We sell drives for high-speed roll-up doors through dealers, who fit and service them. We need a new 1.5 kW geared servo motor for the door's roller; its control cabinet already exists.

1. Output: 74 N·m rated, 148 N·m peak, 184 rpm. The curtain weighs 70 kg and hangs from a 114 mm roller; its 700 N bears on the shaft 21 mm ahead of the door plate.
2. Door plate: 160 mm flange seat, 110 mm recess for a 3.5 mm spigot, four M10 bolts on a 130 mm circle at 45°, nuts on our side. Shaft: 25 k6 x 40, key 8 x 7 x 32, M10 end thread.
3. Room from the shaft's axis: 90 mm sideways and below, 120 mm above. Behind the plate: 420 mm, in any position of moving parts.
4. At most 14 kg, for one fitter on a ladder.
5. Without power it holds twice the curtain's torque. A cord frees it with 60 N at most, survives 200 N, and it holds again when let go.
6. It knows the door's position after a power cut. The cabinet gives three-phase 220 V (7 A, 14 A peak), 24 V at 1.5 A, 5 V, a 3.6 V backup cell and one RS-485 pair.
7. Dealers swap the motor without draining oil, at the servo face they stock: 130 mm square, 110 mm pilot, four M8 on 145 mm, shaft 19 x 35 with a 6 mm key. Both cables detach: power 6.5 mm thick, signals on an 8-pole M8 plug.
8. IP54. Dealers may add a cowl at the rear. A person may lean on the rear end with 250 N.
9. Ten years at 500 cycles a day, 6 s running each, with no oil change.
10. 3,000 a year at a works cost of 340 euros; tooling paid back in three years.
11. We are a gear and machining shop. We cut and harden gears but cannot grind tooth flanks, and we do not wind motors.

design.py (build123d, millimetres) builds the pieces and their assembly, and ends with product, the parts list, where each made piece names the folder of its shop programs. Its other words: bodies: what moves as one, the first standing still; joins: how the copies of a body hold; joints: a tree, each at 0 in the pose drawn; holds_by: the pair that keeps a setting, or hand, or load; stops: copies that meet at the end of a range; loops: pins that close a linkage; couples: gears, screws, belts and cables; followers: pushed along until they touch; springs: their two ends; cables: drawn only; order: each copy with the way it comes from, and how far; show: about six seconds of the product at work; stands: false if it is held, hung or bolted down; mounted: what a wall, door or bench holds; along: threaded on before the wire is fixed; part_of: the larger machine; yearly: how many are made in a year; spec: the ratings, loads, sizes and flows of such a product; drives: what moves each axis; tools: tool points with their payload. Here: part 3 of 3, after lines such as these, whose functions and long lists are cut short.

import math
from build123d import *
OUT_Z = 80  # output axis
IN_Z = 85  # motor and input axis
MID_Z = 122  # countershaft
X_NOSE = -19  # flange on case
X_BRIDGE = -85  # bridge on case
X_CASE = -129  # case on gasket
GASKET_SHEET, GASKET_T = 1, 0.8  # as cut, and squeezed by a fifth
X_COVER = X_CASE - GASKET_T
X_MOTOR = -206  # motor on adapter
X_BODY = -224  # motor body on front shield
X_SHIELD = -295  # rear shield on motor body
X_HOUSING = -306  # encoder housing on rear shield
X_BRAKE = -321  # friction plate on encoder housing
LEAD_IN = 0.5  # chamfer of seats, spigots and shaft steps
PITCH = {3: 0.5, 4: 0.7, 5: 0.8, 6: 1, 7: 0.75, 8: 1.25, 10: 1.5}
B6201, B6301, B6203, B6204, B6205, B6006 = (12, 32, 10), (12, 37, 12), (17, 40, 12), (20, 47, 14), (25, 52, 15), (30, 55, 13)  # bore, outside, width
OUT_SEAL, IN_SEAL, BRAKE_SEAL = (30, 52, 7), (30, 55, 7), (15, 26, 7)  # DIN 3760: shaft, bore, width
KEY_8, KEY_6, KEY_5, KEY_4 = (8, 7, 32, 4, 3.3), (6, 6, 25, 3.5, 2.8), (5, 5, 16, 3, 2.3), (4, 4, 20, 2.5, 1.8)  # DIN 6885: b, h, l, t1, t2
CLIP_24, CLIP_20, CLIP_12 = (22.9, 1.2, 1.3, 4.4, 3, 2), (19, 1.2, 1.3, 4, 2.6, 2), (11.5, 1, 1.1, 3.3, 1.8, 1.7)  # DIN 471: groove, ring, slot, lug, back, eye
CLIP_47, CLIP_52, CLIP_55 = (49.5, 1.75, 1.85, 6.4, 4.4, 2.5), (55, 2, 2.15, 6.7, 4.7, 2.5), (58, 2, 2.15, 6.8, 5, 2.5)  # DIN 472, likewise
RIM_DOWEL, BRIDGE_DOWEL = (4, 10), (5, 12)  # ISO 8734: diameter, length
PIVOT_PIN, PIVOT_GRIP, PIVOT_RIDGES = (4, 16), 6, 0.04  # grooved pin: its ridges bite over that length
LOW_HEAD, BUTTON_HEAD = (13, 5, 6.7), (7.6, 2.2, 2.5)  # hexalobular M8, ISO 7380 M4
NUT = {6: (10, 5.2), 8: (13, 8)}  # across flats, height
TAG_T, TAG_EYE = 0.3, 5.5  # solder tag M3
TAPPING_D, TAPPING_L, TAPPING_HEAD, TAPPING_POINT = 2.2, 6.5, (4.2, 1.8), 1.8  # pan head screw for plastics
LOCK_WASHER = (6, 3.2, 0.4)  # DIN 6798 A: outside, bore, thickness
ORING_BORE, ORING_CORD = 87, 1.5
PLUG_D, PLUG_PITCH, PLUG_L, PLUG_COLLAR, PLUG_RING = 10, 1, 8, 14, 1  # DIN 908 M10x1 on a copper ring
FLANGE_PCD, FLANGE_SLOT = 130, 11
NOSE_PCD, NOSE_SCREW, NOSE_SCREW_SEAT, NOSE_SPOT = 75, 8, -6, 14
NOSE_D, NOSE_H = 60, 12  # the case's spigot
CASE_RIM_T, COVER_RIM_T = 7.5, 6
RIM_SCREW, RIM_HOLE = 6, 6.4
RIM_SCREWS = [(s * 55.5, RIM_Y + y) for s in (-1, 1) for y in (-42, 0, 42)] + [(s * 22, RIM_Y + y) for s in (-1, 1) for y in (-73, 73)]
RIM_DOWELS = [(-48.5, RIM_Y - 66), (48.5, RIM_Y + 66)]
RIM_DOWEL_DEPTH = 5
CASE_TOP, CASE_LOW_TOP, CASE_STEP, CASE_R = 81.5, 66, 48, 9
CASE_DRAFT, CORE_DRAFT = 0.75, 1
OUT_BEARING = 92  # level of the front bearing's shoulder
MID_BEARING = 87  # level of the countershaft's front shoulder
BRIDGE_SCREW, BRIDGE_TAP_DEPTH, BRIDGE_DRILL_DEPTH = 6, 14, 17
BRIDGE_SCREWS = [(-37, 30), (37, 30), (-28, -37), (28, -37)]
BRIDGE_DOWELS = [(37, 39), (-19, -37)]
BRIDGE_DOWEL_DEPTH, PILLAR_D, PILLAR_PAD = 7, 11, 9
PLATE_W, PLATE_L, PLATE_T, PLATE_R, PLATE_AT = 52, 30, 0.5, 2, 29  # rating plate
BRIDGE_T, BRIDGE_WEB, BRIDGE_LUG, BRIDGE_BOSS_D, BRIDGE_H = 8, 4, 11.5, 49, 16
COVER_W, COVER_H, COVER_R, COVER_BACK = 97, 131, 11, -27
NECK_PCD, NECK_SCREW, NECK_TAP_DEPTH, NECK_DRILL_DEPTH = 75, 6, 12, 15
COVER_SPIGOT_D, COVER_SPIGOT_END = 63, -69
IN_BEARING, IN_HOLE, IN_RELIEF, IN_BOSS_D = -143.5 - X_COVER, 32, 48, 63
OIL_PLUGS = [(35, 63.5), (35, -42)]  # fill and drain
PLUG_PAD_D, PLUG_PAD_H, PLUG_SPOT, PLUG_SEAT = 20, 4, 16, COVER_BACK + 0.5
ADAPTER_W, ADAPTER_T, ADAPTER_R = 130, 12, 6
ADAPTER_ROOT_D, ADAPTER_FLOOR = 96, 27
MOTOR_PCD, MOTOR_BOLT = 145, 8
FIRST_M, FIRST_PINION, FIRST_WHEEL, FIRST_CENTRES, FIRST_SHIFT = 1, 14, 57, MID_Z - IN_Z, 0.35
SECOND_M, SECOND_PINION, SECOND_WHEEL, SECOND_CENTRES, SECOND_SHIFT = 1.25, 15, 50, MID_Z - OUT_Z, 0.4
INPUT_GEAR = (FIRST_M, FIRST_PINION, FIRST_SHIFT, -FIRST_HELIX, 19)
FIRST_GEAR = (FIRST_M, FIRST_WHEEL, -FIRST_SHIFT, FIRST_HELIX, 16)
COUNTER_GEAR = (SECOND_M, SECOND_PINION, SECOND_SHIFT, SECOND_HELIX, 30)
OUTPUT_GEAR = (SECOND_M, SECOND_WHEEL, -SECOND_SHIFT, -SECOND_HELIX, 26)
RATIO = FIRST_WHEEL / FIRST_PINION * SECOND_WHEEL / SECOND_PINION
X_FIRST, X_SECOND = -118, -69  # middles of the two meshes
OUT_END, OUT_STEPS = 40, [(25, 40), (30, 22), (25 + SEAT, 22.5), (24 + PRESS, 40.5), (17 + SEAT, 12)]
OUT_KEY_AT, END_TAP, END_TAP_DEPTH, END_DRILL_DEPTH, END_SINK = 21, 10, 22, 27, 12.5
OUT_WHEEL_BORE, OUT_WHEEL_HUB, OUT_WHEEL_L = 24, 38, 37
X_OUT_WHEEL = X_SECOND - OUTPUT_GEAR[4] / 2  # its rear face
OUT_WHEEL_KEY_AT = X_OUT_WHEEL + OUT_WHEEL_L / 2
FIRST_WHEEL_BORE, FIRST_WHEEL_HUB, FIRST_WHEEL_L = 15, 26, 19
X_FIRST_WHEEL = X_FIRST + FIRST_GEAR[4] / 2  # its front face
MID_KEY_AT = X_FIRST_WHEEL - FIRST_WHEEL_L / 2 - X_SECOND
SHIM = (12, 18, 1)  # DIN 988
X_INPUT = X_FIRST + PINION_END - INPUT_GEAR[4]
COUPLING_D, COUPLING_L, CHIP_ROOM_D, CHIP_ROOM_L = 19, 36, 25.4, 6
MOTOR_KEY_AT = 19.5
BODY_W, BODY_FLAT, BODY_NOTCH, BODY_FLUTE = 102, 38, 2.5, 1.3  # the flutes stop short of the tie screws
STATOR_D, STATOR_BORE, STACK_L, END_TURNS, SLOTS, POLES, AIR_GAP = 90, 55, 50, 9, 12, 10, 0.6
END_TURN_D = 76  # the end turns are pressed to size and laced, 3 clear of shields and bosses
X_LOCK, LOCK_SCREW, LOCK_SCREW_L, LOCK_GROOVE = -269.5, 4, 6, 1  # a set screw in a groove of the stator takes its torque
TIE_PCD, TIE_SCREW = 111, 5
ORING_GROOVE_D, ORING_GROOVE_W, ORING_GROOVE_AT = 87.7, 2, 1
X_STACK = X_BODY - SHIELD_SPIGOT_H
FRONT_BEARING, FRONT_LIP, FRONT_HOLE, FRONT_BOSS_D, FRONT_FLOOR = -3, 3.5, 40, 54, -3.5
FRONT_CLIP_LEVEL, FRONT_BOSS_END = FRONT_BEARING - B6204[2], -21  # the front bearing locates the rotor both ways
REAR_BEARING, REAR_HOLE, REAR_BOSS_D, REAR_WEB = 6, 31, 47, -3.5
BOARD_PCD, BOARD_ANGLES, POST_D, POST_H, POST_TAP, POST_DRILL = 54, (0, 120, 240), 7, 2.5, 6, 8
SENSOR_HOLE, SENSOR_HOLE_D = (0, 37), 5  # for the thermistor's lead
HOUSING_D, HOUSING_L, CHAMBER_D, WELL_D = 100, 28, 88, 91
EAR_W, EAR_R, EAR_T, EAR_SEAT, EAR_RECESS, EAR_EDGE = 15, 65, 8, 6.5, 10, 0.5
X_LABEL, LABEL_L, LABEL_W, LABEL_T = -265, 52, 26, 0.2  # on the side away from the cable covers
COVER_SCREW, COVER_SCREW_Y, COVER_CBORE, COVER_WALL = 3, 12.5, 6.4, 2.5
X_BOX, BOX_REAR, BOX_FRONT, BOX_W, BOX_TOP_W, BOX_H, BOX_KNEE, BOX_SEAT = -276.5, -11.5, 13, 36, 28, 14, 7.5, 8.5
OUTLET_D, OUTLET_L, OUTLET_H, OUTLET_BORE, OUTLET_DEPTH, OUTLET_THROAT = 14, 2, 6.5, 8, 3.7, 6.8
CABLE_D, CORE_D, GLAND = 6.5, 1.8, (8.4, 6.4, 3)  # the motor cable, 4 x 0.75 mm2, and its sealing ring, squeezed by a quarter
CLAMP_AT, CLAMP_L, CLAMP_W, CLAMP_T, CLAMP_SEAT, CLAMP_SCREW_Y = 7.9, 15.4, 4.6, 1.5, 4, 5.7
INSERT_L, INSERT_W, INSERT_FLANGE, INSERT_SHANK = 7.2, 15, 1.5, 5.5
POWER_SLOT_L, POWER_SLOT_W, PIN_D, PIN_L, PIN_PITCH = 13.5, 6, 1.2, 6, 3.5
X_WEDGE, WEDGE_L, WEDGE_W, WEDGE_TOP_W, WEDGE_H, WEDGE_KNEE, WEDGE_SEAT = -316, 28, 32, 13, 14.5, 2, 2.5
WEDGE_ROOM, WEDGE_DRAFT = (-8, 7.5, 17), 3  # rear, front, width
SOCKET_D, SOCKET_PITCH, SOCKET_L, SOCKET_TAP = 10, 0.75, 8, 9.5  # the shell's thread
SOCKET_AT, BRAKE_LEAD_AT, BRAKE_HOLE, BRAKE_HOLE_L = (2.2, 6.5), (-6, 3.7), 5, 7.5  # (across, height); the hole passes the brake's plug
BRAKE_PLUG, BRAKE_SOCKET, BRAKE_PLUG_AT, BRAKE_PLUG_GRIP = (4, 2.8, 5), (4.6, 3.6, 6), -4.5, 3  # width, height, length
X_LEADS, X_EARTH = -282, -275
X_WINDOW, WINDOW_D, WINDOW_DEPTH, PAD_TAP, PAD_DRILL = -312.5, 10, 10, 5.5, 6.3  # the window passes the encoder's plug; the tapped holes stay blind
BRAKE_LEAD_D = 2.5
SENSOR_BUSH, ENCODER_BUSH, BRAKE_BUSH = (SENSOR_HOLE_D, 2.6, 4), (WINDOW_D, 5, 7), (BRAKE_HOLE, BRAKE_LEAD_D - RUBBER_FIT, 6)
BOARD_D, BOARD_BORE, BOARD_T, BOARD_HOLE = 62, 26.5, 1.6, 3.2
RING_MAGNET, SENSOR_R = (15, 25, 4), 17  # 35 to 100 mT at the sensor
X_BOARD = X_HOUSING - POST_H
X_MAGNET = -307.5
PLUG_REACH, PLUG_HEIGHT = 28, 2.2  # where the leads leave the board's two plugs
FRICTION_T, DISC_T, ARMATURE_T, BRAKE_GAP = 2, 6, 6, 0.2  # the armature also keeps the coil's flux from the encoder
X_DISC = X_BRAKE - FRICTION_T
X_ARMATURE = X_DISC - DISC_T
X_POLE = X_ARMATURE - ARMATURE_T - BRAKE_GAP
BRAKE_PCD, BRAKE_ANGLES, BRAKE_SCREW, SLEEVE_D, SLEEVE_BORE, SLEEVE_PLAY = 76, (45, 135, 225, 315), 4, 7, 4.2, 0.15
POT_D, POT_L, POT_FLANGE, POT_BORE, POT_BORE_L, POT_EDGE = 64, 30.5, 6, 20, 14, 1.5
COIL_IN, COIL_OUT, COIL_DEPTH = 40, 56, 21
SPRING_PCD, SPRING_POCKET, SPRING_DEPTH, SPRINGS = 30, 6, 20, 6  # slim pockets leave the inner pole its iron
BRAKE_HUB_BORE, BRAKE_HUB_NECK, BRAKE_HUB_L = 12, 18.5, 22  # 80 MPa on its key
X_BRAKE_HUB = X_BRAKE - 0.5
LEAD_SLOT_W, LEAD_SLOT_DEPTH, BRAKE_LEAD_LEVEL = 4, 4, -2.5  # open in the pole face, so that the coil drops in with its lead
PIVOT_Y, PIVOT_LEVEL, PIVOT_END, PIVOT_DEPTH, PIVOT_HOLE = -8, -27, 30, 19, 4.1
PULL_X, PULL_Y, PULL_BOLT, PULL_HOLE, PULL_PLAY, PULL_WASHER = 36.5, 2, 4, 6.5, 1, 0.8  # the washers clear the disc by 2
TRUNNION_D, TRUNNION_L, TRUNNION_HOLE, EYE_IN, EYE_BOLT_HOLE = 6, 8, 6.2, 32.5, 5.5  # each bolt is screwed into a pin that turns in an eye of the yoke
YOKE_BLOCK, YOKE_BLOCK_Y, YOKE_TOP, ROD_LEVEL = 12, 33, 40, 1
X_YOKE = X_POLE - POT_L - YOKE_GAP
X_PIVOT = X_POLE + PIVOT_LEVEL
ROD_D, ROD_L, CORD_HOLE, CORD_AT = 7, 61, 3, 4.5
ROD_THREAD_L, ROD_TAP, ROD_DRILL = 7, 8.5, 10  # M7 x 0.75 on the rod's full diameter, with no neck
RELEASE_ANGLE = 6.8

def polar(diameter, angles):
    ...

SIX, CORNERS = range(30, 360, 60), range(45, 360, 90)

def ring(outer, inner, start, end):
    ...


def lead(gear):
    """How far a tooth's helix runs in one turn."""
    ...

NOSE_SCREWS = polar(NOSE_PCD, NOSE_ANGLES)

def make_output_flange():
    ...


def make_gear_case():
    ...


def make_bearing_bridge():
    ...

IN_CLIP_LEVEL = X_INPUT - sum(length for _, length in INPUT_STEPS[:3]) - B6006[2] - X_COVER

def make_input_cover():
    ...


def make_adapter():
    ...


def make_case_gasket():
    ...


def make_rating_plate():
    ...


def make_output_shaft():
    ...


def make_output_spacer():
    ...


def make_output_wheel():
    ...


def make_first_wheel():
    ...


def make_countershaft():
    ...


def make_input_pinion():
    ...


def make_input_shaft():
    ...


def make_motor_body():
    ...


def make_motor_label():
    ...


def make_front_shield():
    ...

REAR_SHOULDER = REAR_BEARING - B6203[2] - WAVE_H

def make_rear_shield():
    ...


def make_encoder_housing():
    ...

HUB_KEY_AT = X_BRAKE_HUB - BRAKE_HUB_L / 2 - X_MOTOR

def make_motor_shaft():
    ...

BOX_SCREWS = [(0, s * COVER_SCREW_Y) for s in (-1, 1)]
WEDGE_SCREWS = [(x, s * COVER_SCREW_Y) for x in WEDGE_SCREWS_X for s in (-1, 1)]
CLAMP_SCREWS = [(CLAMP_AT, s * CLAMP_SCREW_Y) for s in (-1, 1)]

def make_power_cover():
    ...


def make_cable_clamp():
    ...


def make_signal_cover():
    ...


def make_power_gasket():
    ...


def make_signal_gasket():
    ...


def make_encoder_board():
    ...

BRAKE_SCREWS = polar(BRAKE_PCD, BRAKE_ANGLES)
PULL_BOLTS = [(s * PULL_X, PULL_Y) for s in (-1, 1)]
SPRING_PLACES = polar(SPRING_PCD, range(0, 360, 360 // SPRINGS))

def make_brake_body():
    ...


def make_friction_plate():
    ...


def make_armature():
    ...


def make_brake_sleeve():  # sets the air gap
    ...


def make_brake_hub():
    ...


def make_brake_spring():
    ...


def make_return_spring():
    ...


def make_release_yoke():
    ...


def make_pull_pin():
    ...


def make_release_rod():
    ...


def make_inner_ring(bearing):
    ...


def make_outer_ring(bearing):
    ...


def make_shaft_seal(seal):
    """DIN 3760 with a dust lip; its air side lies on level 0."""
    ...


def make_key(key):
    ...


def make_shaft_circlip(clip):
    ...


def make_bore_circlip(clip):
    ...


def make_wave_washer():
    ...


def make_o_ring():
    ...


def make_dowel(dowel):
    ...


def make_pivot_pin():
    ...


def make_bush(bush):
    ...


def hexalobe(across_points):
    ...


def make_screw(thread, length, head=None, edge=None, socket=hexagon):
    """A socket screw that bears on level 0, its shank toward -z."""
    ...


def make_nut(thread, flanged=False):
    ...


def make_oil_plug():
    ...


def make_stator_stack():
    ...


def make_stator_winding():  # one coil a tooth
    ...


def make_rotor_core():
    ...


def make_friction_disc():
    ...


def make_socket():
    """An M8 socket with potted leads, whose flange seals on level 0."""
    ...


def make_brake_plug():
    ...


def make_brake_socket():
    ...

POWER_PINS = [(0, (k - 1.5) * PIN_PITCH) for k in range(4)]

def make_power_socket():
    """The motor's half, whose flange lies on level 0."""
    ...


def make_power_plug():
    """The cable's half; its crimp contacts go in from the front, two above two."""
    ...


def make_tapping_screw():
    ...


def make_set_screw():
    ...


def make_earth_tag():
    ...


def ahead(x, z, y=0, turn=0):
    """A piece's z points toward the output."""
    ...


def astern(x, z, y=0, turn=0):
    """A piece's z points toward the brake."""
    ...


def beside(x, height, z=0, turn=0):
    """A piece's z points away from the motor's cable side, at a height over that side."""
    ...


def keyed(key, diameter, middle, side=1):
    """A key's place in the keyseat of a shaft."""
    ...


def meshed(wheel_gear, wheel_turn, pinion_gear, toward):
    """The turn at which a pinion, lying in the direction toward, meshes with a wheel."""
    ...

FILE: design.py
MID_TURN = meshed(OUTPUT_GEAR, 90, COUNTER_GEAR, 90) % (360 / SECOND_PINION)
PINION_TURN = meshed(FIRST_GEAR, MID_TURN + 90, INPUT_GEAR, 270) % (360 / FIRST_PINION)
X_OUT_BEARING, X_MID_BEARING = X_CASE + OUT_BEARING, X_CASE + MID_BEARING
X_SHIM = X_FIRST_WHEEL - FIRST_WHEEL_L
X_IN_BEARINGS = (X_COVER + IN_BEARING, X_COVER + IN_CLIP_LEVEL + B6006[2])
X_FRONT_BEARING, X_REAR_BEARING = X_MOTOR + FRONT_BEARING, X_SHIELD + REAR_BEARING
X_ORINGS = (X_BODY - ORING_GROOVE_AT - ORING_GROOVE_W / 2, X_SHIELD + ORING_GROOVE_AT + ORING_GROOVE_W / 2)
X_PULL_WASHER = X_ARMATURE + PULL_PLAY
X_GLAND, X_SOCKET = X_BOX + BOX_FRONT + OUTLET_L - OUTLET_DEPTH, X_WEDGE - WEDGE_L / 2
SQUEEZE = (GASKET_SHEET - GASKET_T) / 2  # a gasket is drawn so far into each of its faces
POWER_Y, SIGNAL_Y, BRAKE_LEAD_Y = (-BODY_W / 2 - GASKET_T - h for h in (OUTLET_H, SOCKET_AT[1], BRAKE_LEAD_AT[1]))
SIGNAL_Z, BRAKE_LEAD_Z = IN_Z + SOCKET_AT[0], IN_Z + BRAKE_LEAD_AT[0]
X_BRAKE_PLUG = X_WEDGE + BRAKE_PLUG_AT
X_BRAKE_SOCKET = X_BRAKE_PLUG + BRAKE_PLUG[2] - BRAKE_PLUG_GRIP
PLATE_Z = OUT_Z + CASE_TOP - (PLATE_AT - CASE_RIM_T) * math.tan(math.radians(CASE_DRAFT))
# screw lengths
NOSE_SCREW_L, RIM_SCREW_L, BRIDGE_SCREW_L, NECK_SCREW_L, MOTOR_BOLT_L = 25, 20, 20, 16, 40
TIE_SCREW_L, BRAKE_SCREW_L, PULL_BOLT_L, BOX_SCREW_L, WEDGE_SCREW_L, BOARD_SCREW_L, EARTH_SCREW_L = 100, 30, 40, 16, 8, 6, 6

if __name__ == "__main__":
    output, counter, motor = ahead(0, OUT_Z), ahead(X_SECOND, MID_Z, turn=MID_TURN), ahead(X_MOTOR, IN_Z)
    key_8, clamp_screw = make_key(KEY_8), make_tapping_screw()
    inner_6203, outer_6203, inner_6006, outer_6006 = make_inner_ring(B6203), make_outer_ring(B6203), make_inner_ring(B6006), make_outer_ring(B6006)
    nose_screw = make_screw(NOSE_SCREW, NOSE_SCREW_L, LOW_HEAD, 1.5, hexalobe)
    rim_screw, rim_nut = make_screw(RIM_SCREW, RIM_SCREW_L), make_nut(RIM_SCREW)
    bridge_screw, neck_screw = make_screw(BRIDGE_SCREW, BRIDGE_SCREW_L), make_screw(NECK_SCREW, NECK_SCREW_L)
    motor_bolt, motor_nut = make_screw(MOTOR_BOLT, MOTOR_BOLT_L), make_nut(MOTOR_BOLT, flanged=True)
    tie_screw, brake_screw = make_screw(TIE_SCREW, TIE_SCREW_L), make_screw(BRAKE_SCREW, BRAKE_SCREW_L)
    box_screw, wedge_screw, board_screw = (make_screw(COVER_SCREW, length) for length in (BOX_SCREW_L, WEDGE_SCREW_L, BOARD_SCREW_L))
    pull_bolt, pull_pin, pull_washer = make_screw(PULL_BOLT, PULL_BOLT_L, BUTTON_HEAD, 1.8), make_pull_pin(), ring(9, 4.3, 0, PULL_WASHER)
    rim_dowel, bridge_dowel, pivot_pin = make_dowel(RIM_DOWEL), make_dowel(BRIDGE_DOWEL), make_pivot_pin()
    plug, plug_ring, o_ring = make_oil_plug(), ring(PLUG_COLLAR, PLUG_D + 0.2, 0, PLUG_RING), make_o_ring()
    sleeve, brake_spring, return_spring = make_brake_sleeve(), make_brake_spring(), make_return_spring()
    assembly = Compound(children=[
        ahead(X_CASE, OUT_Z) * make_gear_case(),  # Gear case-1
        output * make_output_flange(),  # Output flange-1
        *[ahead(NOSE_SCREW_SEAT, OUT_Z + z, y) * nose_screw for y, z in NOSE_SCREWS],  # Flange screw
        astern(X_NOSE + NOSE_H - LEAD_IN, OUT_Z) * make_shaft_seal(OUT_SEAL),  # Output seal-1
        Location((X_CASE + PLATE_AT, 0, PLATE_Z), (0, CASE_DRAFT, 0)) * make_rating_plate(),  # Rating plate-1
        output * make_output_shaft(),  # Output shaft-1
        output * keyed(KEY_8, OUT_STEPS[0][0], OUT_KEY_AT, -1) * key_8,  # Output key-1
        output * keyed(KEY_8, OUT_WHEEL_BORE, OUT_WHEEL_KEY_AT) * key_8,  # Wheel key-1
        ahead(X_OUT_BEARING, OUT_Z) * make_inner_ring(B6205),  # Output bearing inner-1
        ahead(X_OUT_BEARING, OUT_Z) * make_outer_ring(B6205),  # Output bearing outer-1
        ahead(X_OUT_BEARING + B6205[2], OUT_Z) * make_bore_circlip(CLIP_52),  # Output bearing circlip-1

        astern(X_OUT_BEARING, OUT_Z) * make_output_spacer(),  # Output spacer-1
        ahead(X_OUT_WHEEL, OUT_Z, turn=90) * make_output_wheel(),  # Output wheel-1
        astern(X_OUT_WHEEL, OUT_Z) * make_shaft_circlip(CLIP_24),  # Wheel circlip-1
        ahead(X_BRIDGE, OUT_Z) * make_bearing_bridge(),  # Bearing bridge-1
        astern(X_BRIDGE, OUT_Z) * inner_6203,  # Bridge bearing inner-1
        astern(X_BRIDGE, OUT_Z) * outer_6203,  # Bridge bearing outer-1
        *[astern(X_BRIDGE + BRIDGE_DOWEL_DEPTH, OUT_Z + z, y) * bridge_dowel for y, z in BRIDGE_DOWELS],  # Bridge dowel
        *[astern(X_BRIDGE - BRIDGE_T, OUT_Z + z, y) * bridge_screw for y, z in BRIDGE_SCREWS],  # Bridge screw
        counter * make_countershaft(),  # Countershaft-1
        counter * keyed(KEY_5, FIRST_WHEEL_BORE, MID_KEY_AT) * make_key(KEY_5),  # Counter key-1
        ahead(X_FIRST_WHEEL, MID_Z, turn=MID_TURN + 90) * make_first_wheel(),  # First wheel-1
        astern(X_SHIM, MID_Z) * ring(SHIM[1], SHIM[0] + 0.1, 0, SHIM[2]),  # Shim ring-1
        astern(X_MID_BEARING, MID_Z) * make_inner_ring(B6301),  # Pinion bearing inner-1
        astern(X_MID_BEARING, MID_Z) * make_outer_ring(B6301),  # Pinion bearing outer-1
        astern(X_SHIM - SHIM[2], MID_Z) * make_inner_ring(B6201),  # Counter bearing inner-1
        astern(X_SHIM - SHIM[2], MID_Z) * make_outer_ring(B6201),  # Counter bearing outer-1
        *[astern(X_CASE + RIM_DOWEL_DEPTH, OUT_Z + z, y) * rim_dowel for y, z in RIM_DOWELS],  # Rim dowel
        ahead(X_COVER - SQUEEZE, OUT_Z) * make_case_gasket(),  # Case gasket-1
        ahead(X_COVER, IN_Z) * make_input_cover(),  # Input cover-1
        *[ahead(X_CASE + CASE_RIM_T, OUT_Z + z, y) * rim_screw for y, z in RIM_SCREWS],  # Rim screw
        *[astern(X_COVER - COVER_RIM_T, OUT_Z + z, y, 30 * (abs(y) > COVER_W / 2)) * rim_nut for y, z in RIM_SCREWS],  # Rim nut
        *[astern(X_COVER + PLUG_SEAT, IN_Z + z, y) * plug_ring for y, z in OIL_PLUGS],  # Plug ring
        *[astern(X_COVER + PLUG_SEAT - PLUG_RING, IN_Z + z, y) * plug for y, z in OIL_PLUGS],  # Oil plug
        ahead(X_FIRST, IN_Z, turn=PINION_TURN) * make_input_pinion(),  # Input pinion-1
        ahead(X_INPUT, IN_Z, turn=90) * make_input_shaft(),  # Input shaft-1
        *[astern(x, IN_Z) * inner_6006 for x in X_IN_BEARINGS],  # Input bearing inner
        *[astern(x, IN_Z) * outer_6006 for x in X_IN_BEARINGS],  # Input bearing outer
        astern(X_COVER + IN_CLIP_LEVEL, IN_Z) * make_bore_circlip(CLIP_55),  # Input bearing circlip-1
        ahead(X_COVER + COVER_SPIGOT_END + LEAD_IN, IN_Z) * make_shaft_seal(IN_SEAL),  # Input seal-1
        motor * make_adapter(),  # Adapter-1
        *[astern(X_MOTOR + ADAPTER_FLOOR, IN_Z + z, y) * neck_screw for y, z in polar(NECK_PCD, SIX)],  # Adapter screw
        *[astern(X_BODY, IN_Z + z, y) * motor_bolt for y, z in polar(MOTOR_PCD, CORNERS)],  # Motor bolt
        *[ahead(X_MOTOR + ADAPTER_T, IN_Z + z, y, 15) * motor_nut for y, z in polar(MOTOR_PCD, CORNERS)],  # Motor nut
        motor * make_front_shield(),  # Front shield-1
        ahead(X_BODY, IN_Z) * make_motor_body(),  # Motor body-1
        Location((X_LABEL, BODY_W / 2, IN_Z), (-90, 0, 0)) * make_motor_label(),  # Motor label-1
        ahead(X_SHIELD, IN_Z) * make_rear_shield(),  # Rear shield-1
        *[ahead(x, IN_Z) * o_ring for x in X_ORINGS],  # O-ring
        ahead(X_STACK, IN_Z) * make_stator_stack(),  # Stator stack-1
        ahead(X_STACK, IN_Z) * make_stator_winding(),  # Stator winding-1
        ahead(X_STACK, IN_Z) * make_rotor_core(),  # Rotor-1
        motor * make_motor_shaft(),  # Motor shaft-1
        motor * keyed(KEY_6, COUPLING_D, MOTOR_KEY_AT) * make_key(KEY_6),  # Motor key-1
        astern(X_FRONT_BEARING, IN_Z) * make_inner_ring(B6204),  # Front bearing inner-1
        astern(X_FRONT_BEARING, IN_Z) * make_outer_ring(B6204),  # Front bearing outer-1
        astern(X_MOTOR + FRONT_CLIP_LEVEL, IN_Z) * make_bore_circlip(CLIP_47),  # Front bearing circlip-1
        ahead(X_FRONT_BEARING, IN_Z) * make_shaft_circlip(CLIP_20),  # Motor shaft circlip-1
        astern(X_REAR_BEARING, IN_Z) * inner_6203,  # Rear bearing inner-1
        astern(X_REAR_BEARING, IN_Z) * outer_6203,  # Rear bearing outer-1
        ahead(X_SHIELD + REAR_SHOULDER, IN_Z) * make_wave_washer(),  # Wave washer-1
        astern(X_MAGNET, IN_Z) * ring(RING_MAGNET[1], RING_MAGNET[0] + 0.1, 0, RING_MAGNET[2]),  # Encoder magnet-1
        astern(X_BOARD, IN_Z) * make_encoder_board(),  # Encoder board-1
        *[astern(X_BOARD - BOARD_T, IN_Z + z, y) * board_screw for y, z in polar(BOARD_PCD, BOARD_ANGLES)],  # Board screw
        ahead(X_HOUSING, IN_Z) * make_encoder_housing(),  # Encoder housing-1
        astern(X_BRAKE + BRAKE_SEAL[2], IN_Z) * make_shaft_seal(BRAKE_SEAL),  # Brake seal-1
        *[astern(X_HOUSING - EAR_SEAT, IN_Z + z, y) * tie_screw for y, z in polar(TIE_PCD, CORNERS)],  # Tie screw
        beside(X_LEADS, 0) * make_power_socket(),  # Power socket-1
        ahead(X_SHIELD, IN_Z + SENSOR_HOLE[1]) * make_bush(SENSOR_BUSH),  # Sensor bush-1
        beside(X_WINDOW, 0) * make_bush(ENCODER_BUSH),  # Encoder bush-1
        astern(X_SOCKET, BRAKE_LEAD_Z, BRAKE_LEAD_Y) * make_bush(BRAKE_BUSH),  # Brake bush-1
        ahead(X_BRAKE_PLUG, BRAKE_LEAD_Z, BRAKE_LEAD_Y, 90 - WEDGE_DRAFT) * make_brake_plug(),  # Brake plug-1
        ahead(X_BRAKE_SOCKET, BRAKE_LEAD_Z, BRAKE_LEAD_Y, 90 - WEDGE_DRAFT) * make_brake_socket(),  # Brake socket-1
        beside(X_LOCK, (STATOR_D - BODY_W) / 2 - LOCK_GROOVE + LOCK_SCREW_L) * make_set_screw(),  # Stator screw-1
        beside(X_EARTH, 0) * ring(LOCK_WASHER[0], LOCK_WASHER[1], 0, LOCK_WASHER[2]),  # Earth washer-1
        beside(X_EARTH, LOCK_WASHER[2], turn=-90) * make_earth_tag(),  # Earth tag-1
        beside(X_EARTH, LOCK_WASHER[2] + TAG_T) * make_screw(COVER_SCREW, EARTH_SCREW_L),  # Earth screw-1
        beside(X_LEADS, INSERT_FLANGE) * make_power_plug(),  # Power plug-1
        beside(X_BOX + CLAMP_AT, GASKET_T + CLAMP_SEAT - CLAMP_T) * make_cable_clamp(),  # Cable clamp-1
        *[beside(X_BOX + x, GASKET_T + CLAMP_SEAT - CLAMP_T, z) * Rot(180, 0, 0) * clamp_screw for x, z in CLAMP_SCREWS],  # Clamp screw
        beside(X_BOX, -SQUEEZE) * make_power_gasket(),  # Power gasket-1
        beside(X_BOX, GASKET_T) * make_power_cover(),  # Power cover-1
        *[beside(X_BOX + x, GASKET_T + BOX_SEAT, z) * box_screw for x, z in BOX_SCREWS],  # Power cover screw
        ahead(X_GLAND, IN_Z, POWER_Y) * ring(GLAND[0], GLAND[1], 0, GLAND[2]),  # Power gland-1
        beside(X_WEDGE, -SQUEEZE) * make_signal_gasket(),  # Signal gasket-1
        beside(X_WEDGE, GASKET_T) * make_signal_cover(),  # Signal cover-1
        *[beside(X_WEDGE + x, GASKET_T + WEDGE_SEAT, z) * wedge_screw for x, z in WEDGE_SCREWS],  # Signal cover screw
        astern(X_SOCKET, SIGNAL_Z, SIGNAL_Y, 90) * make_socket(),  # Signal socket-1
        motor * keyed(KEY_4, BRAKE_HUB_BORE, HUB_KEY_AT) * make_key(KEY_4),  # Hub key-1
        ahead(X_BRAKE_HUB, IN_Z, turn=90) * make_brake_hub(),  # Brake hub-1
        astern(X_BRAKE_HUB - BRAKE_HUB_L, IN_Z) * make_shaft_circlip(CLIP_12),  # Hub circlip-1
        ahead(X_DISC, IN_Z) * make_friction_plate(),  # Friction plate-1
        ahead(X_DISC, IN_Z, turn=90) * make_friction_disc(),  # Friction disc-1
        ahead(X_ARMATURE - ARMATURE_T, IN_Z) * make_armature(),  # Armature-1
        *[ahead(X_POLE, IN_Z + z, y) * sleeve for y, z in BRAKE_SCREWS],  # Brake sleeve
        ahead(X_POLE, IN_Z) * make_brake_body(),  # Brake body-1
        ahead(X_POLE, IN_Z) * ring(COIL_OUT - 0.2, COIL_IN + 0.2, -0.5, -COIL_DEPTH),  # Brake coil-1
        *[ahead(X_POLE - SPRING_DEPTH, IN_Z + z, y) * brake_spring for y, z in SPRING_PLACES],  # Brake spring
        *[astern(X_POLE - POT_FLANGE, IN_Z + z, y) * brake_screw for y, z in BRAKE_SCREWS],  # Brake screw
        ahead(X_YOKE, IN_Z) * make_release_yoke(),  # Release yoke-1
        Location((X_YOKE + ROD_LEVEL, 0, IN_Z + YOKE_TOP)) * make_release_rod(),  # Release rod-1
        *[Location((X_PIVOT, s * PIVOT_END, IN_Z + PIVOT_Y), (90 * s, 0, 0)) * pivot_pin for s in (-1, 1)],  # Pivot pin
        *[ahead(X_PULL_WASHER + PULL_WASHER, IN_Z + z, y) * pull_bolt for y, z in PULL_BOLTS],  # Pull bolt
        *[ahead(X_POLE, IN_Z + z, y) * return_spring for y, z in PULL_BOLTS],  # Return spring
        *[ahead(X_PULL_WASHER, IN_Z + z, y) * pull_washer for y, z in PULL_BOLTS],  # Pull washer
        *[Location((X_PIVOT, y, IN_Z + z), (90, 0, 0)) * pull_pin for y, z in PULL_BOLTS],  # Pull pin
    ])


# ---- Product

GREY, BLACK = "#a5afb5 paint", "#26262c paint"
FORE, AFT, UP, DOWN, NEAR, FAR = [1, 0, 0], [-1, 0, 0], [0, 0, 1], [0, 0, -1], [0, -1, 0], [0, 1, 0]
MOTOR_TORQUE, MOTOR_PEAK, MOTOR_RPM, EFFICIENCY = 5.72, 11.4, 2500, 0.96
ROLLER_D, CURTAIN_KG = 114, 70


def made(folder, material, finish, **more):
    return {"folder": folder, "material": material, "finish": finish, **more}


def bought(name, material, finish, grams, **more):
    return {"bought": name, "material": material, "finish": finish, "grams": grams, **more}


def thread(male, d, start, end, pitch=None):
    return {"male": male, "d": d, "pitch": pitch or PITCH[d], "from": start, "to": end}


def shank(d, length):
    return [thread(True, d, [0, 0, 0], [0, 0, -length])]


def cap_screw(d, length, finish="zinc steel"):
    return {"bought": f"ISO4762 M{d}x{length}", "finish": finish}


def key_entry(key, grams):
    return bought(f"parallel key DIN6885 A {key[0]} x {key[1]} x {key[2]}, steel C45", "steel C45", "bright steel", grams)


def seal_entry(seal, compound, grams):
    return bought(f"rotary shaft seal {seal[0]} x {seal[1]} x {seal[2]}, type AS, {compound}", "rubber", "black rubber", grams)


def dowel_entry(dowel, grams):
    return bought(f"hardened dowel pin {dowel[0]} m6 x {dowel[1]}, steel, ISO 8734", "hardened steel, 60 HRC", "ground steel", grams)


def bush_entry(bush, grams):
    return bought(f"silicone sleeving {bush[0]} x {bush[1]}, cut to {bush[2]}", "silicone rubber", "black rubber", grams)


def clip_entry(name, clip, grams):
    return bought(f"{name} x {clip[1]}, groove {clip[0]} x {clip[2]}", "spring steel", "blackened spring steel", grams, flexible=True)


def copies(name, count):
    return [f"{name}-{k + 1}" for k in range(count)]


def rings(name, k=1):
    return [f"{name} inner-{k}", f"{name} outer-{k}"]


def put(names, way=None, travel=None, **more):
    return {"put": [names] if isinstance(names, str) else names, **({"from": way, "travel": travel} if way else {}), **more}


def lead_wire(d, colour, *points):
    return {"d": d, "finish": f"{colour} plastic", "through": [["frame", list(at), way] for at, way in points]}


def round_motor(x, diameter, angle):
    """A place round the motor's axis, so many degrees above the cable side, and the way down from it."""
    (y, z), (way_y, way_z) = polar(diameter, [180 - angle])[0], polar(2, [270 - angle])[0]
    return (x, y, IN_Z + z), [0, way_y, way_z]


X_SIGNAL_PINS = X_SOCKET + SOCKET_L
X_PLUGS = X_BOARD - BOARD_T - PLUG_HEIGHT
X_JACKET = X_BOX + CLAMP_AT - CLAMP_W
TAG_Y, TAG_Z = -BODY_W / 2 - LOCK_WASHER[2] - TAG_T - 0.2, IN_Z - TAG_EYE

product = {
    "name": "Door servo gearmotor, 1.5 kW, with brake and inline helical reducer",
    "yearly": 3000,
    "pieces": {
        "Gear case": made("gear_case", "aluminium A380", GREY),
        "Output flange": made("output_flange", "aluminium A380", GREY),
        "Bearing bridge": made("bearing_bridge", "aluminium A380", "aluminium"),
        "Input cover": made("input_cover", "aluminium A380", GREY),
        "Adapter": made("adapter", "aluminium A380", GREY),
        "Case gasket": made("case_gasket", "rubber NBR", "black rubber"),
        "Rating plate": made("rating_plate", "aluminium 5052-H32", "aluminium"),
        "Output shaft": made("output_shaft", "alloy steel 42CrMo4", "ground steel"),
        "Output spacer": made("output_spacer", "free-cutting steel 11SMnPb30", "steel"),
        "Output wheel": made("output_wheel", "case-hardening steel 16MnCr5", "steel"),
        "Countershaft": made("countershaft", "case-hardening steel 16MnCr5", "steel"),
        "First wheel": made("first_wheel", "case-hardening steel 16MnCr5", "steel"),
        "Input pinion": made("input_pinion", "case-hardening steel 16MnCr5", "steel"),
        "Input shaft": made("input_shaft", "alloy steel 42CrMo4", "steel"),
        "Front shield": made("front_shield", "aluminium A380", BLACK),
        "Motor body": made("motor_body", "aluminium 6063-T6", BLACK),
        "Rear shield": made("rear_shield", "aluminium A380", BLACK),
        "Encoder housing": made("encoder_housing", "aluminium A380", BLACK),
        "Motor shaft": made("motor_shaft", "steel C45", "steel"),
        "Encoder board": made("encoder_board", "FR4", "green"),
        "Motor label": made("motor_label", "PET", "white plastic"),
        "Power cover": made("power_cover", "PA6-GF30 V0", "#26262c plastic"),
        "Cable clamp": made("cable_clamp", "stainless steel 304", "stainless steel"),
        "Signal cover": made("signal_cover", "aluminium A380", BLACK),
        "Power gasket": made("power_gasket", "rubber NBR", "black rubber"),
        "Signal gasket": made("signal_gasket", "rubber NBR", "black rubber"),
        "Brake hub": made("brake_hub", "steel C45", "steel"),
        "Friction plate": made("friction_plate", "mild steel S235", "steel"),
        "Armature": made("armature", "mild steel S235", "steel"),
        "Brake sleeve": made("brake_sleeve", "free-cutting steel 11SMnPb30", "zinc steel"),
        "Brake body": made("brake_body", "mild steel S235", "#d6bd9c zinc steel"),
        "Brake spring": made("brake_spring", "spring steel", "spring steel"),
        "Return spring": made("return_spring", "spring steel", "spring steel"),
        "Release yoke": made("release_yoke", "alloy steel 42CrMo4", "zinc steel", threads=[thread(False, ROD_D, [0, YOKE_TOP, ROD_LEVEL], [0, YOKE_BLOCK_Y, ROD_LEVEL])]),
        "Pull pin": made("pull_pin", "alloy steel 42CrMo4", "zinc steel", threads=[thread(False, PULL_BOLT, [TRUNNION_D / 2, 0, 0], [-TRUNNION_D / 2, 0, 0])]),
        "Release rod": made("release_rod", "alloy steel 42CrMo4", "blackened steel", threads=[thread(True, ROD_D, [0, 0, 0], [0, 0, -ROD_THREAD_L])]),
        # Stack and winding are one bought stator, with its slot liners; the rotor has magnets and needs no lead.
        "Stator stack": bought("frameless servo motor stator 90 x 50, 12 slots, 220 V 7 A 1500 W, with thermistor", "laminated silicon steel", "steel", 990),
        "Stator winding": bought("frameless servo motor stator 90 x 50, 12 slots, 220 V 7 A 1500 W, with thermistor", "copper, varnished", "copper", 480),
        "Rotor": bought("frameless servo motor rotor 54 x 50, bore 24, 10 poles", "steel core with neodymium magnets", "nickel", 675),
        "Encoder magnet": bought("ring magnet 25 x 15 x 4, magnetised across, neodymium N38SH", "neodymium magnet", "nickel", 9.4),
        "Brake coil": bought("potted brake coil 56 x 40 x 20.5, 24 V 30 W, class F, with a round two-core lead", "copper, potted", "copper", 140),
        "Friction disc": bought("brake rotor 60 x 6, bonded linings 60 x 48, 16 internal teeth", "aluminium with friction linings", "#5a4a3c plastic", 27),
        "Power gland": bought(f"cable sealing ring {GLAND[0]} x {GLAND[1]} x {GLAND[2]}, for a cable of {CABLE_D}", "rubber NBR", "black rubber", 0.1),
        "Power socket": bought("servo motor power connector, panel insert, 3 poles and earth, crimp pins, 250 V 10 A", "PBT-GF30 V0, tinned contacts", "black plastic", 1.2),
        "Power plug": bought("servo motor power connector, angled plug insert, 3 poles and earth, crimp contacts, 250 V 10 A", "PBT-GF30 V0, tinned contacts", "black plastic", 2),
        "Clamp screw": {"bought": f"TAPPING {TAPPING_D}x{TAPPING_L}", "finish": "zinc steel"},
        "Brake plug": bought("wire-to-wire connector plug, 2 poles, pitch 1.25, keyed, 50 V 1.5 A", "PA6 V0, tinned contacts", "white plastic", 0.08),
        "Brake socket": bought("wire-to-wire connector socket, 2 poles, pitch 1.25, keyed, 50 V 1.5 A", "PA6 V0, tinned contacts", "white plastic", 0.1),
        "Signal socket": bought("circular connector M8 A, 8 pins, shell M10x0.75 with sealing flange and potted leads, 30 V, 1.5 A", "brass, nickel plated", "nickel", 3.5,
                                threads=[thread(True, SOCKET_D, [0, 0, 0], [0, 0, -SOCKET_L], SOCKET_PITCH)]),
        "Earth washer": bought("serrated lock washer M3, DIN 6798 A, 3.2 x 6 x 0.4", "spring steel", "zinc steel", 0.05),
        "Stator screw": {"bought": f"ISO4026 M{LOCK_SCREW}x{LOCK_SCREW_L}", "finish": "blackened steel"},
        "Earth tag": bought("solder tag M3, flat", "brass, tinned", "tinned", 0.07),
        **{f"{name} {part}": {"bought": f"BEARING {size}"} for part in ("inner", "outer") for name, size in (
            ("Output bearing", 6205), ("Bridge bearing", 6203), ("Counter bearing", 6201), ("Front bearing", 6204), ("Rear bearing", 6203))},
        "Pinion bearing inner": bought("deep groove ball bearing 6301, 12 x 37 x 12", "bearing steel 100Cr6", "steel", 17),
        "Pinion bearing outer": bought("deep groove ball bearing 6301, 12 x 37 x 12", "bearing steel 100Cr6", "steel", 43),
        "Input bearing inner": bought("deep groove ball bearing 6006, 30 x 55 x 13", "bearing steel 100Cr6", "steel", 36),
        "Input bearing outer": bought("deep groove ball bearing 6006, 30 x 55 x 13", "bearing steel 100Cr6", "steel", 80),
        "Output seal": seal_entry(OUT_SEAL, "nbr", 20),
        "Input seal": seal_entry(IN_SEAL, "fkm", 23),
        "Brake seal": seal_entry(BRAKE_SEAL, "nbr", 5),
        "O-ring": {"bought": f"ORING {ORING_BORE}x{ORING_CORD}"},
        "Output key": key_entry(KEY_8, 13.3),
        "Wheel key": key_entry(KEY_8, 13.3),
        "Counter key": key_entry(KEY_5, 2.9),
        "Motor key": key_entry(KEY_6, 6.7),
        "Hub key": key_entry(KEY_4, 2.4),
        "Output bearing circlip": clip_entry("bore circlip DIN 472 52", CLIP_52, 8.8),
        "Input bearing circlip": clip_entry("bore circlip DIN 472 55", CLIP_55, 9.7),
        "Front bearing circlip": clip_entry("bore circlip DIN 472 47", CLIP_47, 7.5),
        "Motor shaft circlip": clip_entry("shaft circlip DIN 471 20", CLIP_20, 1.3),
        "Wheel circlip": clip_entry("shaft circlip DIN 471 24", CLIP_24, 1.8),
        "Hub circlip": clip_entry("shaft circlip DIN 471 12", CLIP_12, 0.5),
        "Shim ring": bought("shim ring 12 x 18 x 1, steel, DIN 988", "steel strip, cold rolled", "steel", 1.1),
        "Wave washer": bought("wave spring washer for bearing 6203, 39.6 x 33.2 x 0.5, 70 N", "spring steel", "bright steel", 1.4, flexible=True),
        "Rim dowel": dowel_entry(RIM_DOWEL, 1),
        "Bridge dowel": dowel_entry(BRIDGE_DOWEL, 1.8),
        "Pivot pin": bought(f"grooved pin {PIVOT_PIN[0]} x {PIVOT_PIN[1]}, half-length grooves, steel, ISO 8745", "free-cutting steel 11SMnPb30", "bright steel", 1.6),
        "Sensor bush": bush_entry(SENSOR_BUSH, 0.1),
        "Encoder bush": bush_entry(ENCODER_BUSH, 0.5),
        "Brake bush": bush_entry(BRAKE_BUSH, 0.1),
        "Oil plug": bought("screw plug DIN908 M10x1, steel, hexagon socket 5", "mild steel S235", "zinc steel", 7.3,
                           threads=[thread(True, PLUG_D, [0, 0, -1.5], [0, 0, -PLUG_L], PLUG_PITCH)]),
        "Plug ring": bought("flat sealing ring DIN 7603 10 x 14 x 1, copper, for M10", "copper, annealed", "copper", 0.6),
        "Flange screw": bought("low head screw M8x25, hexalobular socket, class 8.8", "steel, class 8.8", "zinc steel", 14, threads=shank(NOSE_SCREW, NOSE_SCREW_L)),
        "Motor bolt": cap_screw(MOTOR_BOLT, MOTOR_BOLT_L, "#c9a45c zinc steel"),
        "Motor nut": bought("serrated flange nut M8, class 8, zinc plated, DIN 6923", "steel, class 8", "zinc steel", 7.9,
                            threads=[thread(False, MOTOR_BOLT, [0, 0, 0], [0, 0, NUT[MOTOR_BOLT][1]])]),
        "Rim screw": cap_screw(RIM_SCREW, RIM_SCREW_L),
        "Rim nut": {"bought": f"ISO4032 M{RIM_SCREW}", "finish": "zinc steel"},
        "Bridge screw": cap_screw(BRIDGE_SCREW, BRIDGE_SCREW_L, "blackened steel"),
        "Adapter screw": cap_screw(NECK_SCREW, NECK_SCREW_L),
        "Tie screw": cap_screw(TIE_SCREW, TIE_SCREW_L),
        "Brake screw": cap_screw(BRAKE_SCREW, BRAKE_SCREW_L),
        "Board screw": cap_screw(COVER_SCREW, BOARD_SCREW_L),
        "Earth screw": cap_screw(COVER_SCREW, EARTH_SCREW_L),
        "Power cover screw": cap_screw(COVER_SCREW, BOX_SCREW_L, "blackened steel"),
        "Signal cover screw": cap_screw(COVER_SCREW, WEDGE_SCREW_L, "blackened steel"),
        "Pull bolt": {"bought": f"ISO7380 M{PULL_BOLT}x{PULL_BOLT_L}", "finish": "zinc steel"},
        "Pull washer": {"bought": f"ISO7089 M{PULL_BOLT}", "finish": "zinc steel"},
    },
    "bodies": {
        "frame": ["Gear case-1"],
        "output": ["Output shaft-1", "Output key-1", "Wheel key-1", "Output spacer-1", "Output wheel-1", "Wheel circlip-1",
                   "Output bearing inner-1", "Bridge bearing inner-1"],
        "counter": ["Countershaft-1", "Counter key-1", "First wheel-1", "Shim ring-1", "Pinion bearing inner-1", "Counter bearing inner-1"],
        "rotor": ["Motor shaft-1", "Rotor-1", "Motor key-1", "Input shaft-1", "Input pinion-1", *copies("Input bearing inner", 2), "Front bearing inner-1",
                  "Motor shaft circlip-1", "Rear bearing inner-1", "Encoder magnet-1", "Hub key-1", "Brake hub-1", "Hub circlip-1", "Friction disc-1"],
        "armature": ["Armature-1"],
        "lever": ["Release yoke-1", "Release rod-1"],
        **{f"pull {k}": [f"Pull bolt-{k}", f"Pull washer-{k}", f"Pull pin-{k}"] for k in (1, 2)},
    },
    # Screws that nothing else locks go in with thread locker; the encoder housing is set on liquid gasket.
    # The case is filled for life with 0.5 litre of oil, in which both wheels and the input pinion dip. It is not drawn
    "joins": [
        *[[a, b, "press"] for a, b in [
            ("Output bearing inner-1", "Output shaft-1"), ("Bridge bearing inner-1", "Output shaft-1"), ("Output wheel-1", "Output shaft-1"),
            ("Output key-1", "Output shaft-1"), ("Wheel key-1", "Output shaft-1"), ("Counter key-1", "Countershaft-1"), ("Motor key-1", "Motor shaft-1"),
            ("Hub key-1", "Motor shaft-1"), ("First wheel-1", "Countershaft-1"), ("Input pinion-1", "Input shaft-1"),
            ("Brake hub-1", "Motor shaft-1"), ("Counter bearing inner-1", "Countershaft-1"),
            ("Rotor-1", "Motor shaft-1"), ("Front bearing inner-1", "Motor shaft-1"), ("Rear bearing inner-1", "Motor shaft-1"),
            ("Stator stack-1", "Motor body-1"), ("Output seal-1", "Gear case-1"), ("Input seal-1", "Input cover-1"), ("Brake seal-1", "Encoder housing-1"),
            ("Pinion bearing outer-1", "Gear case-1"), ("Power gland-1", "Power cover-1"),
            ("Sensor bush-1", "Rear shield-1"), ("Encoder bush-1", "Encoder housing-1"), ("Brake bush-1", "Signal cover-1"), ("Brake plug-1", "Brake socket-1")]],
        *[[part, host, "press"] for name, host in [
            ("Input bearing inner", "Input shaft-1"), ("Rim dowel", "Gear case-1"),
            ("Bridge dowel", "Gear case-1"), ("Pivot pin", "Brake body-1")] for part in copies(name, 2)],
        ["Rating plate-1", "Gear case-1", "glue"], ["Encoder magnet-1", "Motor shaft-1", "glue"], ["Brake coil-1", "Brake body-1", "glue"],
        ["Motor label-1", "Motor body-1", "glue"],
        ["Pinion bearing inner-1", "Countershaft-1", "glue"],  # retaining compound, against creep
        *[[f"Pull pin-{k}", f"Pull bolt-{k}", "glue"] for k in (1, 2)],  # thread locker, once the bolts are set to their play
        ["Power socket-1", "Motor body-1", "glue"], ["Power plug-1", "Power cover-1", "glue"], ["Brake socket-1", "Signal cover-1", "glue"],  # once wired
    ],
    "joints": [
        {"name": "output", "type": "hinge", "on": "frame", "moves": "output", "at": [0, 0, OUT_Z], "axis": FORE},
        {"name": "counter", "type": "hinge", "on": "frame", "moves": "counter", "at": [X_SECOND, 0, MID_Z], "axis": FORE},
        {"name": "rotor", "type": "hinge", "on": "frame", "moves": "rotor", "at": [X_MOTOR, 0, IN_Z], "axis": FORE},
        # A hand holds the lever open, and the springs bring it back.
        {"name": "release", "type": "hinge", "on": "frame", "moves": "lever", "at": [X_PIVOT, 0, IN_Z + PIVOT_Y], "axis": NEAR, "range": [0, RELEASE_ANGLE], "holds_by": "hand"},
        *[{"name": f"pull {k + 1}", "type": "slide", "on": "frame", "moves": f"pull {k + 1}", "at": [X_POLE, y, IN_Z + z], "axis": AFT, "range": [0, PULL_PLAY + BRAKE_GAP]}
          for k, (y, z) in enumerate(PULL_BOLTS)],
        {"name": "armature", "type": "slide", "on": "frame", "moves": "armature", "at": [X_ARMATURE, 0, IN_Z], "axis": AFT, "range": [0, BRAKE_GAP]},
    ],
    "stops": [
        {"joint": "release", "at": 0, "between": ["Release yoke-1", "Brake body-1"]},
        {"joint": "armature", "at": 0, "between": ["Armature-1", "Friction disc-1"]},
        {"joint": "armature", "at": BRAKE_GAP, "between": ["Armature-1", "Brake body-1"]},
    ],
    "couples": [
        {"follows": "counter", "drive": "output", "ratio": -SECOND_WHEEL / SECOND_PINION, "between": ["Countershaft-1", "Output wheel-1"]},
        {"follows": "rotor", "drive": "counter", "ratio": -FIRST_WHEEL / FIRST_PINION, "between": ["Input pinion-1", "First wheel-1"]},
    ],
    "followers": [{"joint": "armature", "between": ["Armature-1", "Pull washer-1", "Pull washer-2"], "toward": -1}],
    # The pull pins rise and fall by 0.07 on their arc, within the play of their eyes.
    "loops": [{"between": ["lever", f"pull {k + 1}"], "type": "slot", "along": UP, "at": [X_PIVOT, y, IN_Z + z], "axis": NEAR} for k, (y, z) in enumerate(PULL_BOLTS)],

    "springs": [
        *[{"copy": f"Brake spring-{k + 1}", "from": ["frame", [X_POLE - SPRING_DEPTH, y, IN_Z + z]], "to": ["armature", [X_POLE + BRAKE_GAP, y, IN_Z + z]]}
          for k, (y, z) in enumerate(SPRING_PLACES)],
        *[{"copy": f"Return spring-{k + 1}", "from": ["frame", [X_POLE, y, IN_Z + z]], "to": [f"pull {k + 1}", [X_PULL_WASHER, y, IN_Z + z]]}
          for k, (y, z) in enumerate(PULL_BOLTS)],
        {"copy": "Wave washer-1", "from": ["frame", [X_SHIELD + REAR_SHOULDER, 0, IN_Z]], "to": ["frame", [X_REAR_BEARING - B6203[2], 0, IN_Z]]},
    ],
    "drives": [{"joint": "output", "by": ["Stator stack-1", "Rotor-1"], "rated": int(MOTOR_TORQUE * RATIO * EFFICIENCY),
                "peak": int(MOTOR_PEAK * RATIO * EFFICIENCY), "speed": round(6 * MOTOR_RPM / RATIO), "brake": True}],
    "tools": [{"on": "Output shaft-1", "at": [OUT_KEY_AT, -ROLLER_D / 2, OUT_Z], "payload_kg": CURTAIN_KG}],
    # Electrics. The cabinet, with its fuses and its two cables, is left out.
    #   Motor: 3 x 220 V, 7 A, 14 A peak, from the cabinet's servo inverter, which limits the current. Its cable is crimped to the power plug and clamped
    #     in the hood at the bench; leads U, V, W of 0.75 mm2 run on from the power socket. The cable is drawn only as far as its sealing ring
    #   Earth: the fourth pole goes to a tag on a screw of its own, whose toothed washer bites through the paint.
    #   Brake: 24 V, 1.25 A cold, from the cabinet's brake output, by two pins of the signal socket and the brake's plug. Without it the springs hold the shaft.
    #   Encoder: 5 V, 0.1 A, from the cabinet, by the signal socket and plug J1; angle, turns and temperature return on one RS-485 pair.
    #     With the mains off, the cabinet's 3.6 V cell (20 uA) keeps the turns counted. The zero is written over that pair, with the rotor held on phase U.
    #   Thermistor: from the winding to plug J2 and the encoder's controller; the cabinet trips on overheat.
    #   Stop: the cabinet's normally closed stop input slows the motor, drops the 24 V and removes torque.
    "cables": [
        *[lead_wire(1.4, colour, round_motor(X_LEADS + dx, END_TURN_D - 1, 60), round_motor(X_LEADS + dx, END_TURN_D + 4, 30),
                    ((X_LEADS + dx, INSERT_SHANK - BODY_W / 2, IN_Z + z), NEAR))
          for (colour, dx), (_, z) in zip((("brown", -1.6), ("black", 0), ("grey", 1.6)), POWER_PINS[1:])],
        lead_wire(1.4, "green", ((X_EARTH, TAG_Y, TAG_Z), AFT), ((X_LEADS + INSERT_L / 2, TAG_Y, TAG_Z), AFT)),
        *[lead_wire(CORE_D, colour, ((X_LEADS + INSERT_L / 2 - 2, POWER_Y + y, IN_Z + z), FORE), ((X_JACKET + 1, POWER_Y + 0.6 * y, IN_Z + 0.6 * z), FORE))
          for colour, (y, z) in zip(("brown", "black", "grey", "green"), polar(math.sqrt(2) * PIN_PITCH, CORNERS))],
        lead_wire(CABLE_D, "black", ((X_JACKET, POWER_Y, IN_Z), FORE), ((X_GLAND + 1, POWER_Y, IN_Z), FORE)),
        *[lead_wire(0.9, "white", ((X_STACK - STACK_L - END_TURNS, dy, IN_Z + SENSOR_HOLE[1]), AFT), ((X_HOUSING, dy, IN_Z + SENSOR_HOLE[1]), AFT),
                    ((X_PLUGS, dy, IN_Z + PLUG_REACH), DOWN)) for dy in (-0.6, 0.6)],
        # The encoder's three pairs lie in a loop, so that the signal cover lifts off.
        *[lead_wire(1.2, colour, ((X_PLUGS + dx, -PLUG_REACH, IN_Z), NEAR), ((X_PLUGS + dx, -PLUG_REACH - 4.5, IN_Z + 5), UP),
                    ((X_PLUGS + dx, -PLUG_REACH - 4.5, IN_Z + 12), UP), ((X_PLUGS + dx, -PLUG_REACH - 8.4, IN_Z + 16), NEAR),
                    ((X_PLUGS + dx, -PLUG_REACH - 12.3, IN_Z + 12), DOWN), ((X_PLUGS + dx, -PLUG_REACH - 12.3, IN_Z + 4), DOWN),
                    ((X_PLUGS + dx, -CHAMBER_D / 2 - 0.5, IN_Z), NEAR), ((X_PLUGS + dx, -BODY_W / 2, IN_Z), NEAR), ((X_SIGNAL_PINS, SIGNAL_Y - dx, SIGNAL_Z), AFT))
          for colour, dx in (("blue", -1.3), ("red", 0), ("yellow", 1.3))],
        lead_wire(BRAKE_LEAD_D, "black", ((X_POLE + BRAKE_LEAD_LEVEL, 0.8 - COIL_OUT / 2, BRAKE_LEAD_Z), NEAR),
                  ((X_POLE + BRAKE_LEAD_LEVEL, BRAKE_LEAD_Y + 7.7, BRAKE_LEAD_Z), NEAR),
                  ((X_SOCKET, BRAKE_LEAD_Y, BRAKE_LEAD_Z), FORE), ((X_BRAKE_PLUG, BRAKE_LEAD_Y, BRAKE_LEAD_Z), FORE)),
        *[lead_wire(0.8, colour, ((X_BRAKE_SOCKET + BRAKE_SOCKET[2], BRAKE_LEAD_Y, BRAKE_LEAD_Z + dz), FORE),
                    ((X_BRAKE_SOCKET + BRAKE_SOCKET[2] + 2.5, BRAKE_LEAD_Y - 2.5, BRAKE_LEAD_Z + 1 + dz), NEAR),
                    ((X_BRAKE_SOCKET + BRAKE_SOCKET[2], BRAKE_LEAD_Y - 5, BRAKE_LEAD_Z + 2.5 + dz), [-0.95, 0, 0.3]), ((X_SIGNAL_PINS, SIGNAL_Y - 1, SIGNAL_Z - 2 + dz), AFT))
          for colour, dz in (("red", -0.6), ("black", 0.6))],
    ],
    "order": [
        put("Gear case-1"),
        put(rings("Pinion bearing"), AFT, 100),
        {"group": "output shaft", "steps": [put("Output shaft-1"), put(rings("Output bearing"), AFT, 85), put("Output spacer-1", AFT, 70), put("Wheel key-1", UP, 15)]},
        put("@output shaft", FORE, 100),
        put("Output bearing circlip-1", FORE, 75),
        put("Output wheel-1", AFT, 95),
        put("Wheel circlip-1", AFT, 60),
        put(copies("Bridge dowel", 2), AFT, 65),
        {"group": "bridge", "steps": [put("Bearing bridge-1"), put(rings("Bridge bearing"), FORE, 25)]},
        put("@bridge", AFT, 60),
        put(copies("Bridge screw", 4), AFT, 70),
        {"group": "countershaft", "steps": [put("Countershaft-1"), put("Counter key-1", [0, *polar(2, [MID_TURN + 90])[0]], 15),
                                            put("First wheel-1", AFT, 40), put("Shim ring-1", AFT, 20), put(rings("Counter bearing"), AFT, 20)]},
        put("@countershaft", AFT, 100, lead=lead(COUNTER_GEAR), at=[X_SECOND, 0, MID_Z]),
        put(copies("Rim dowel", 2), AFT, 25),
        put("Case gasket-1", AFT, 25),
        put("Input cover-1", AFT, 25),
        put(copies("Rim screw", 10), FORE, 135),
        put(copies("Rim nut", 10), AFT, 60),
        {"group": "input shaft", "steps": [put("Input shaft-1"), put("Input pinion-1", FORE, 30), put(rings("Input bearing"), FORE, 60),
                                           put(rings("Input bearing", 2), AFT, 35)]},
        put("@input shaft", AFT, 100, lead=lead(INPUT_GEAR), at=[X_INPUT, 0, IN_Z]),
        put("Input bearing circlip-1", AFT, 30),
        put("Input seal-1", AFT, 30),
        put("Output seal-1", FORE, 70),
        put(copies("Plug ring", 2), AFT, 60),
        put(copies("Oil plug", 2), AFT, 60),
        put("Adapter-1", AFT, 40),
        put(copies("Adapter screw", 6), AFT, 55),
        put("Output flange-1", FORE, 70),
        put(copies("Flange screw", 6), FORE, 80),
        put("Output key-1", DOWN, 80),
        put("Rating plate-1", UP, 30),
        {"group": "motor", "steps": [
            put("Motor body-1"),
            put(["Stator stack-1", "Stator winding-1"], FORE, 75),
            put("Stator screw-1", NEAR, 15),
            put("Power socket-1", NEAR, 15),
            # The front bearing is pressed on by its inner ring, through the hole in the shield.
            {"group": "rotor", "steps": [
                put("Motor shaft-1"), put("Rotor-1", AFT, 125), put(rings("Rear bearing"), AFT, 65),
                {"group": "front shield", "steps": [put("Front shield-1"), put(rings("Front bearing"), AFT, 25), put("Front bearing circlip-1", AFT, 15), put("O-ring-1", AFT, 15)]},
                put("@front shield", FORE, 65), put("Motor shaft circlip-1", FORE, 45)]},
            put("@rotor", FORE, 135),
            {"group": "rear shield", "steps": [put("Rear shield-1"), put("O-ring-2", FORE, 15), put("Sensor bush-1", FORE, 15), put("Wave washer-1", FORE, 25)]},
            put("@rear shield", AFT, 70),
            put("Encoder magnet-1", AFT, 45),
            put("Encoder board-1", AFT, 45),
            put(copies("Board screw", 3), AFT, 50),
            {"group": "encoder housing", "steps": [put("Encoder housing-1"), put("Brake seal-1", AFT, 30)]},
            put("@encoder housing", AFT, 55),
            put(copies("Tie screw", 4), AFT, 135),
            put("Hub key-1", path=[[0, 0, 10], [-35, 0, 0]]),
            put("Brake hub-1", AFT, 35),
            put("Hub circlip-1", AFT, 15),
            put("Friction plate-1", AFT, 35),
            put("Friction disc-1", AFT, 35),
            {"group": "brake", "steps": [
                put("Brake body-1"), put("Brake coil-1", FORE, 30), put(copies("Brake spring", SPRINGS), FORE, 30),
                {"group": "lever", "steps": [put("Release yoke-1"), put("Release rod-1", UP, 20)]},
                put("@lever", AFT, 20), put("Pivot pin-1", NEAR, 25), put("Pivot pin-2", FAR, 25),
                put("Pull pin-1", NEAR, 15), put("Pull pin-2", FAR, 15), put("Armature-1", FORE, 20), put(copies("Return spring", 2), FORE, 20),
                put(copies("Pull washer", 2), FORE, 15), put(copies("Pull bolt", 2), FORE, 55), put(copies("Brake sleeve", 4), FORE, 20)]},
            put("@brake", AFT, 25),
            put(copies("Brake screw", 4), AFT, 70),
            put("Earth washer-1", NEAR, 15),
            put("Earth tag-1", NEAR, 15),
            put("Earth screw-1", NEAR, 20),
            # The encoder's plug goes through the open window into J1; the bush sits on its leads, and follows it.
            put("Encoder bush-1", NEAR, 15),
            put(["Power gasket-1", "Signal gasket-1"], NEAR, 20),
            {"group": "power cover", "steps": [put("Power cover-1"), put("Power gland-1", FORE, 10), put("Power plug-1", FAR, 20),
                                               put("Cable clamp-1", FAR, 15), put(copies("Clamp screw", 2), FAR, 20)]},
            put("@power cover", NEAR, 20),
            put(copies("Power cover screw", 2), NEAR, 30),
            {"group": "signal cover", "steps": [put("Signal cover-1"), put("Signal socket-1", AFT, 15), put("Brake socket-1", FAR, 15),
                                                put("Brake plug-1", AFT, 20), put("Brake bush-1", AFT, 15)]},
            put("@signal cover", NEAR, 20),
            put(copies("Signal cover screw", 4), NEAR, 30),
            put("Motor label-1", FAR, 20),
            put("Motor key-1", UP, 70)]},
        put("@motor", AFT, 50),
        put(copies("Motor bolt", 4), AFT, 200),
        *[put(f"Motor nut-{k + 1}", path=[[15, 0, 0], [0, y, 0]]) for k, (y, _) in enumerate(polar(MOTOR_PCD, CORNERS))],
    ],
    "show": [
        {"move": {"output": 540}, "seconds": 2.5},
        {"move": {"output": 0}, "seconds": 2},
        {"move": {"release": RELEASE_ANGLE}, "seconds": 0.5},
        {"move": {"output": 90}, "seconds": 0.7},
        {"move": {"release": 0}, "seconds": 0.5},
    ],
    "stands": False,
    "mounted": ["Output flange-1"],
    "part_of": "high-speed roll-up door",
    "spec": {
        "grams": 12000,
        "volts": 220, "watts": 1500, "ip": 54,
        "mates": [["Output flange-1", f"PCD {FLANGE_PCD}"], ["Output shaft-1", f"M{END_TAP}"]],
        "loads": [{"joint": "output", "newton_metres": int(MOTOR_PEAK * RATIO * EFFICIENCY)},
                  {"on": "Output shaft-1", "newtons": 10 * CURTAIN_KG, "way": DOWN, "at": [OUT_KEY_AT, 0, OUT_Z]},
                  {"joint": "release", "newtons": 200},
                  {"on": "Encoder housing-1", "newtons": 250, "way": DOWN, "at": [X_BRAKE, 0, IN_Z + HOUSING_D / 2]}],
    },
}
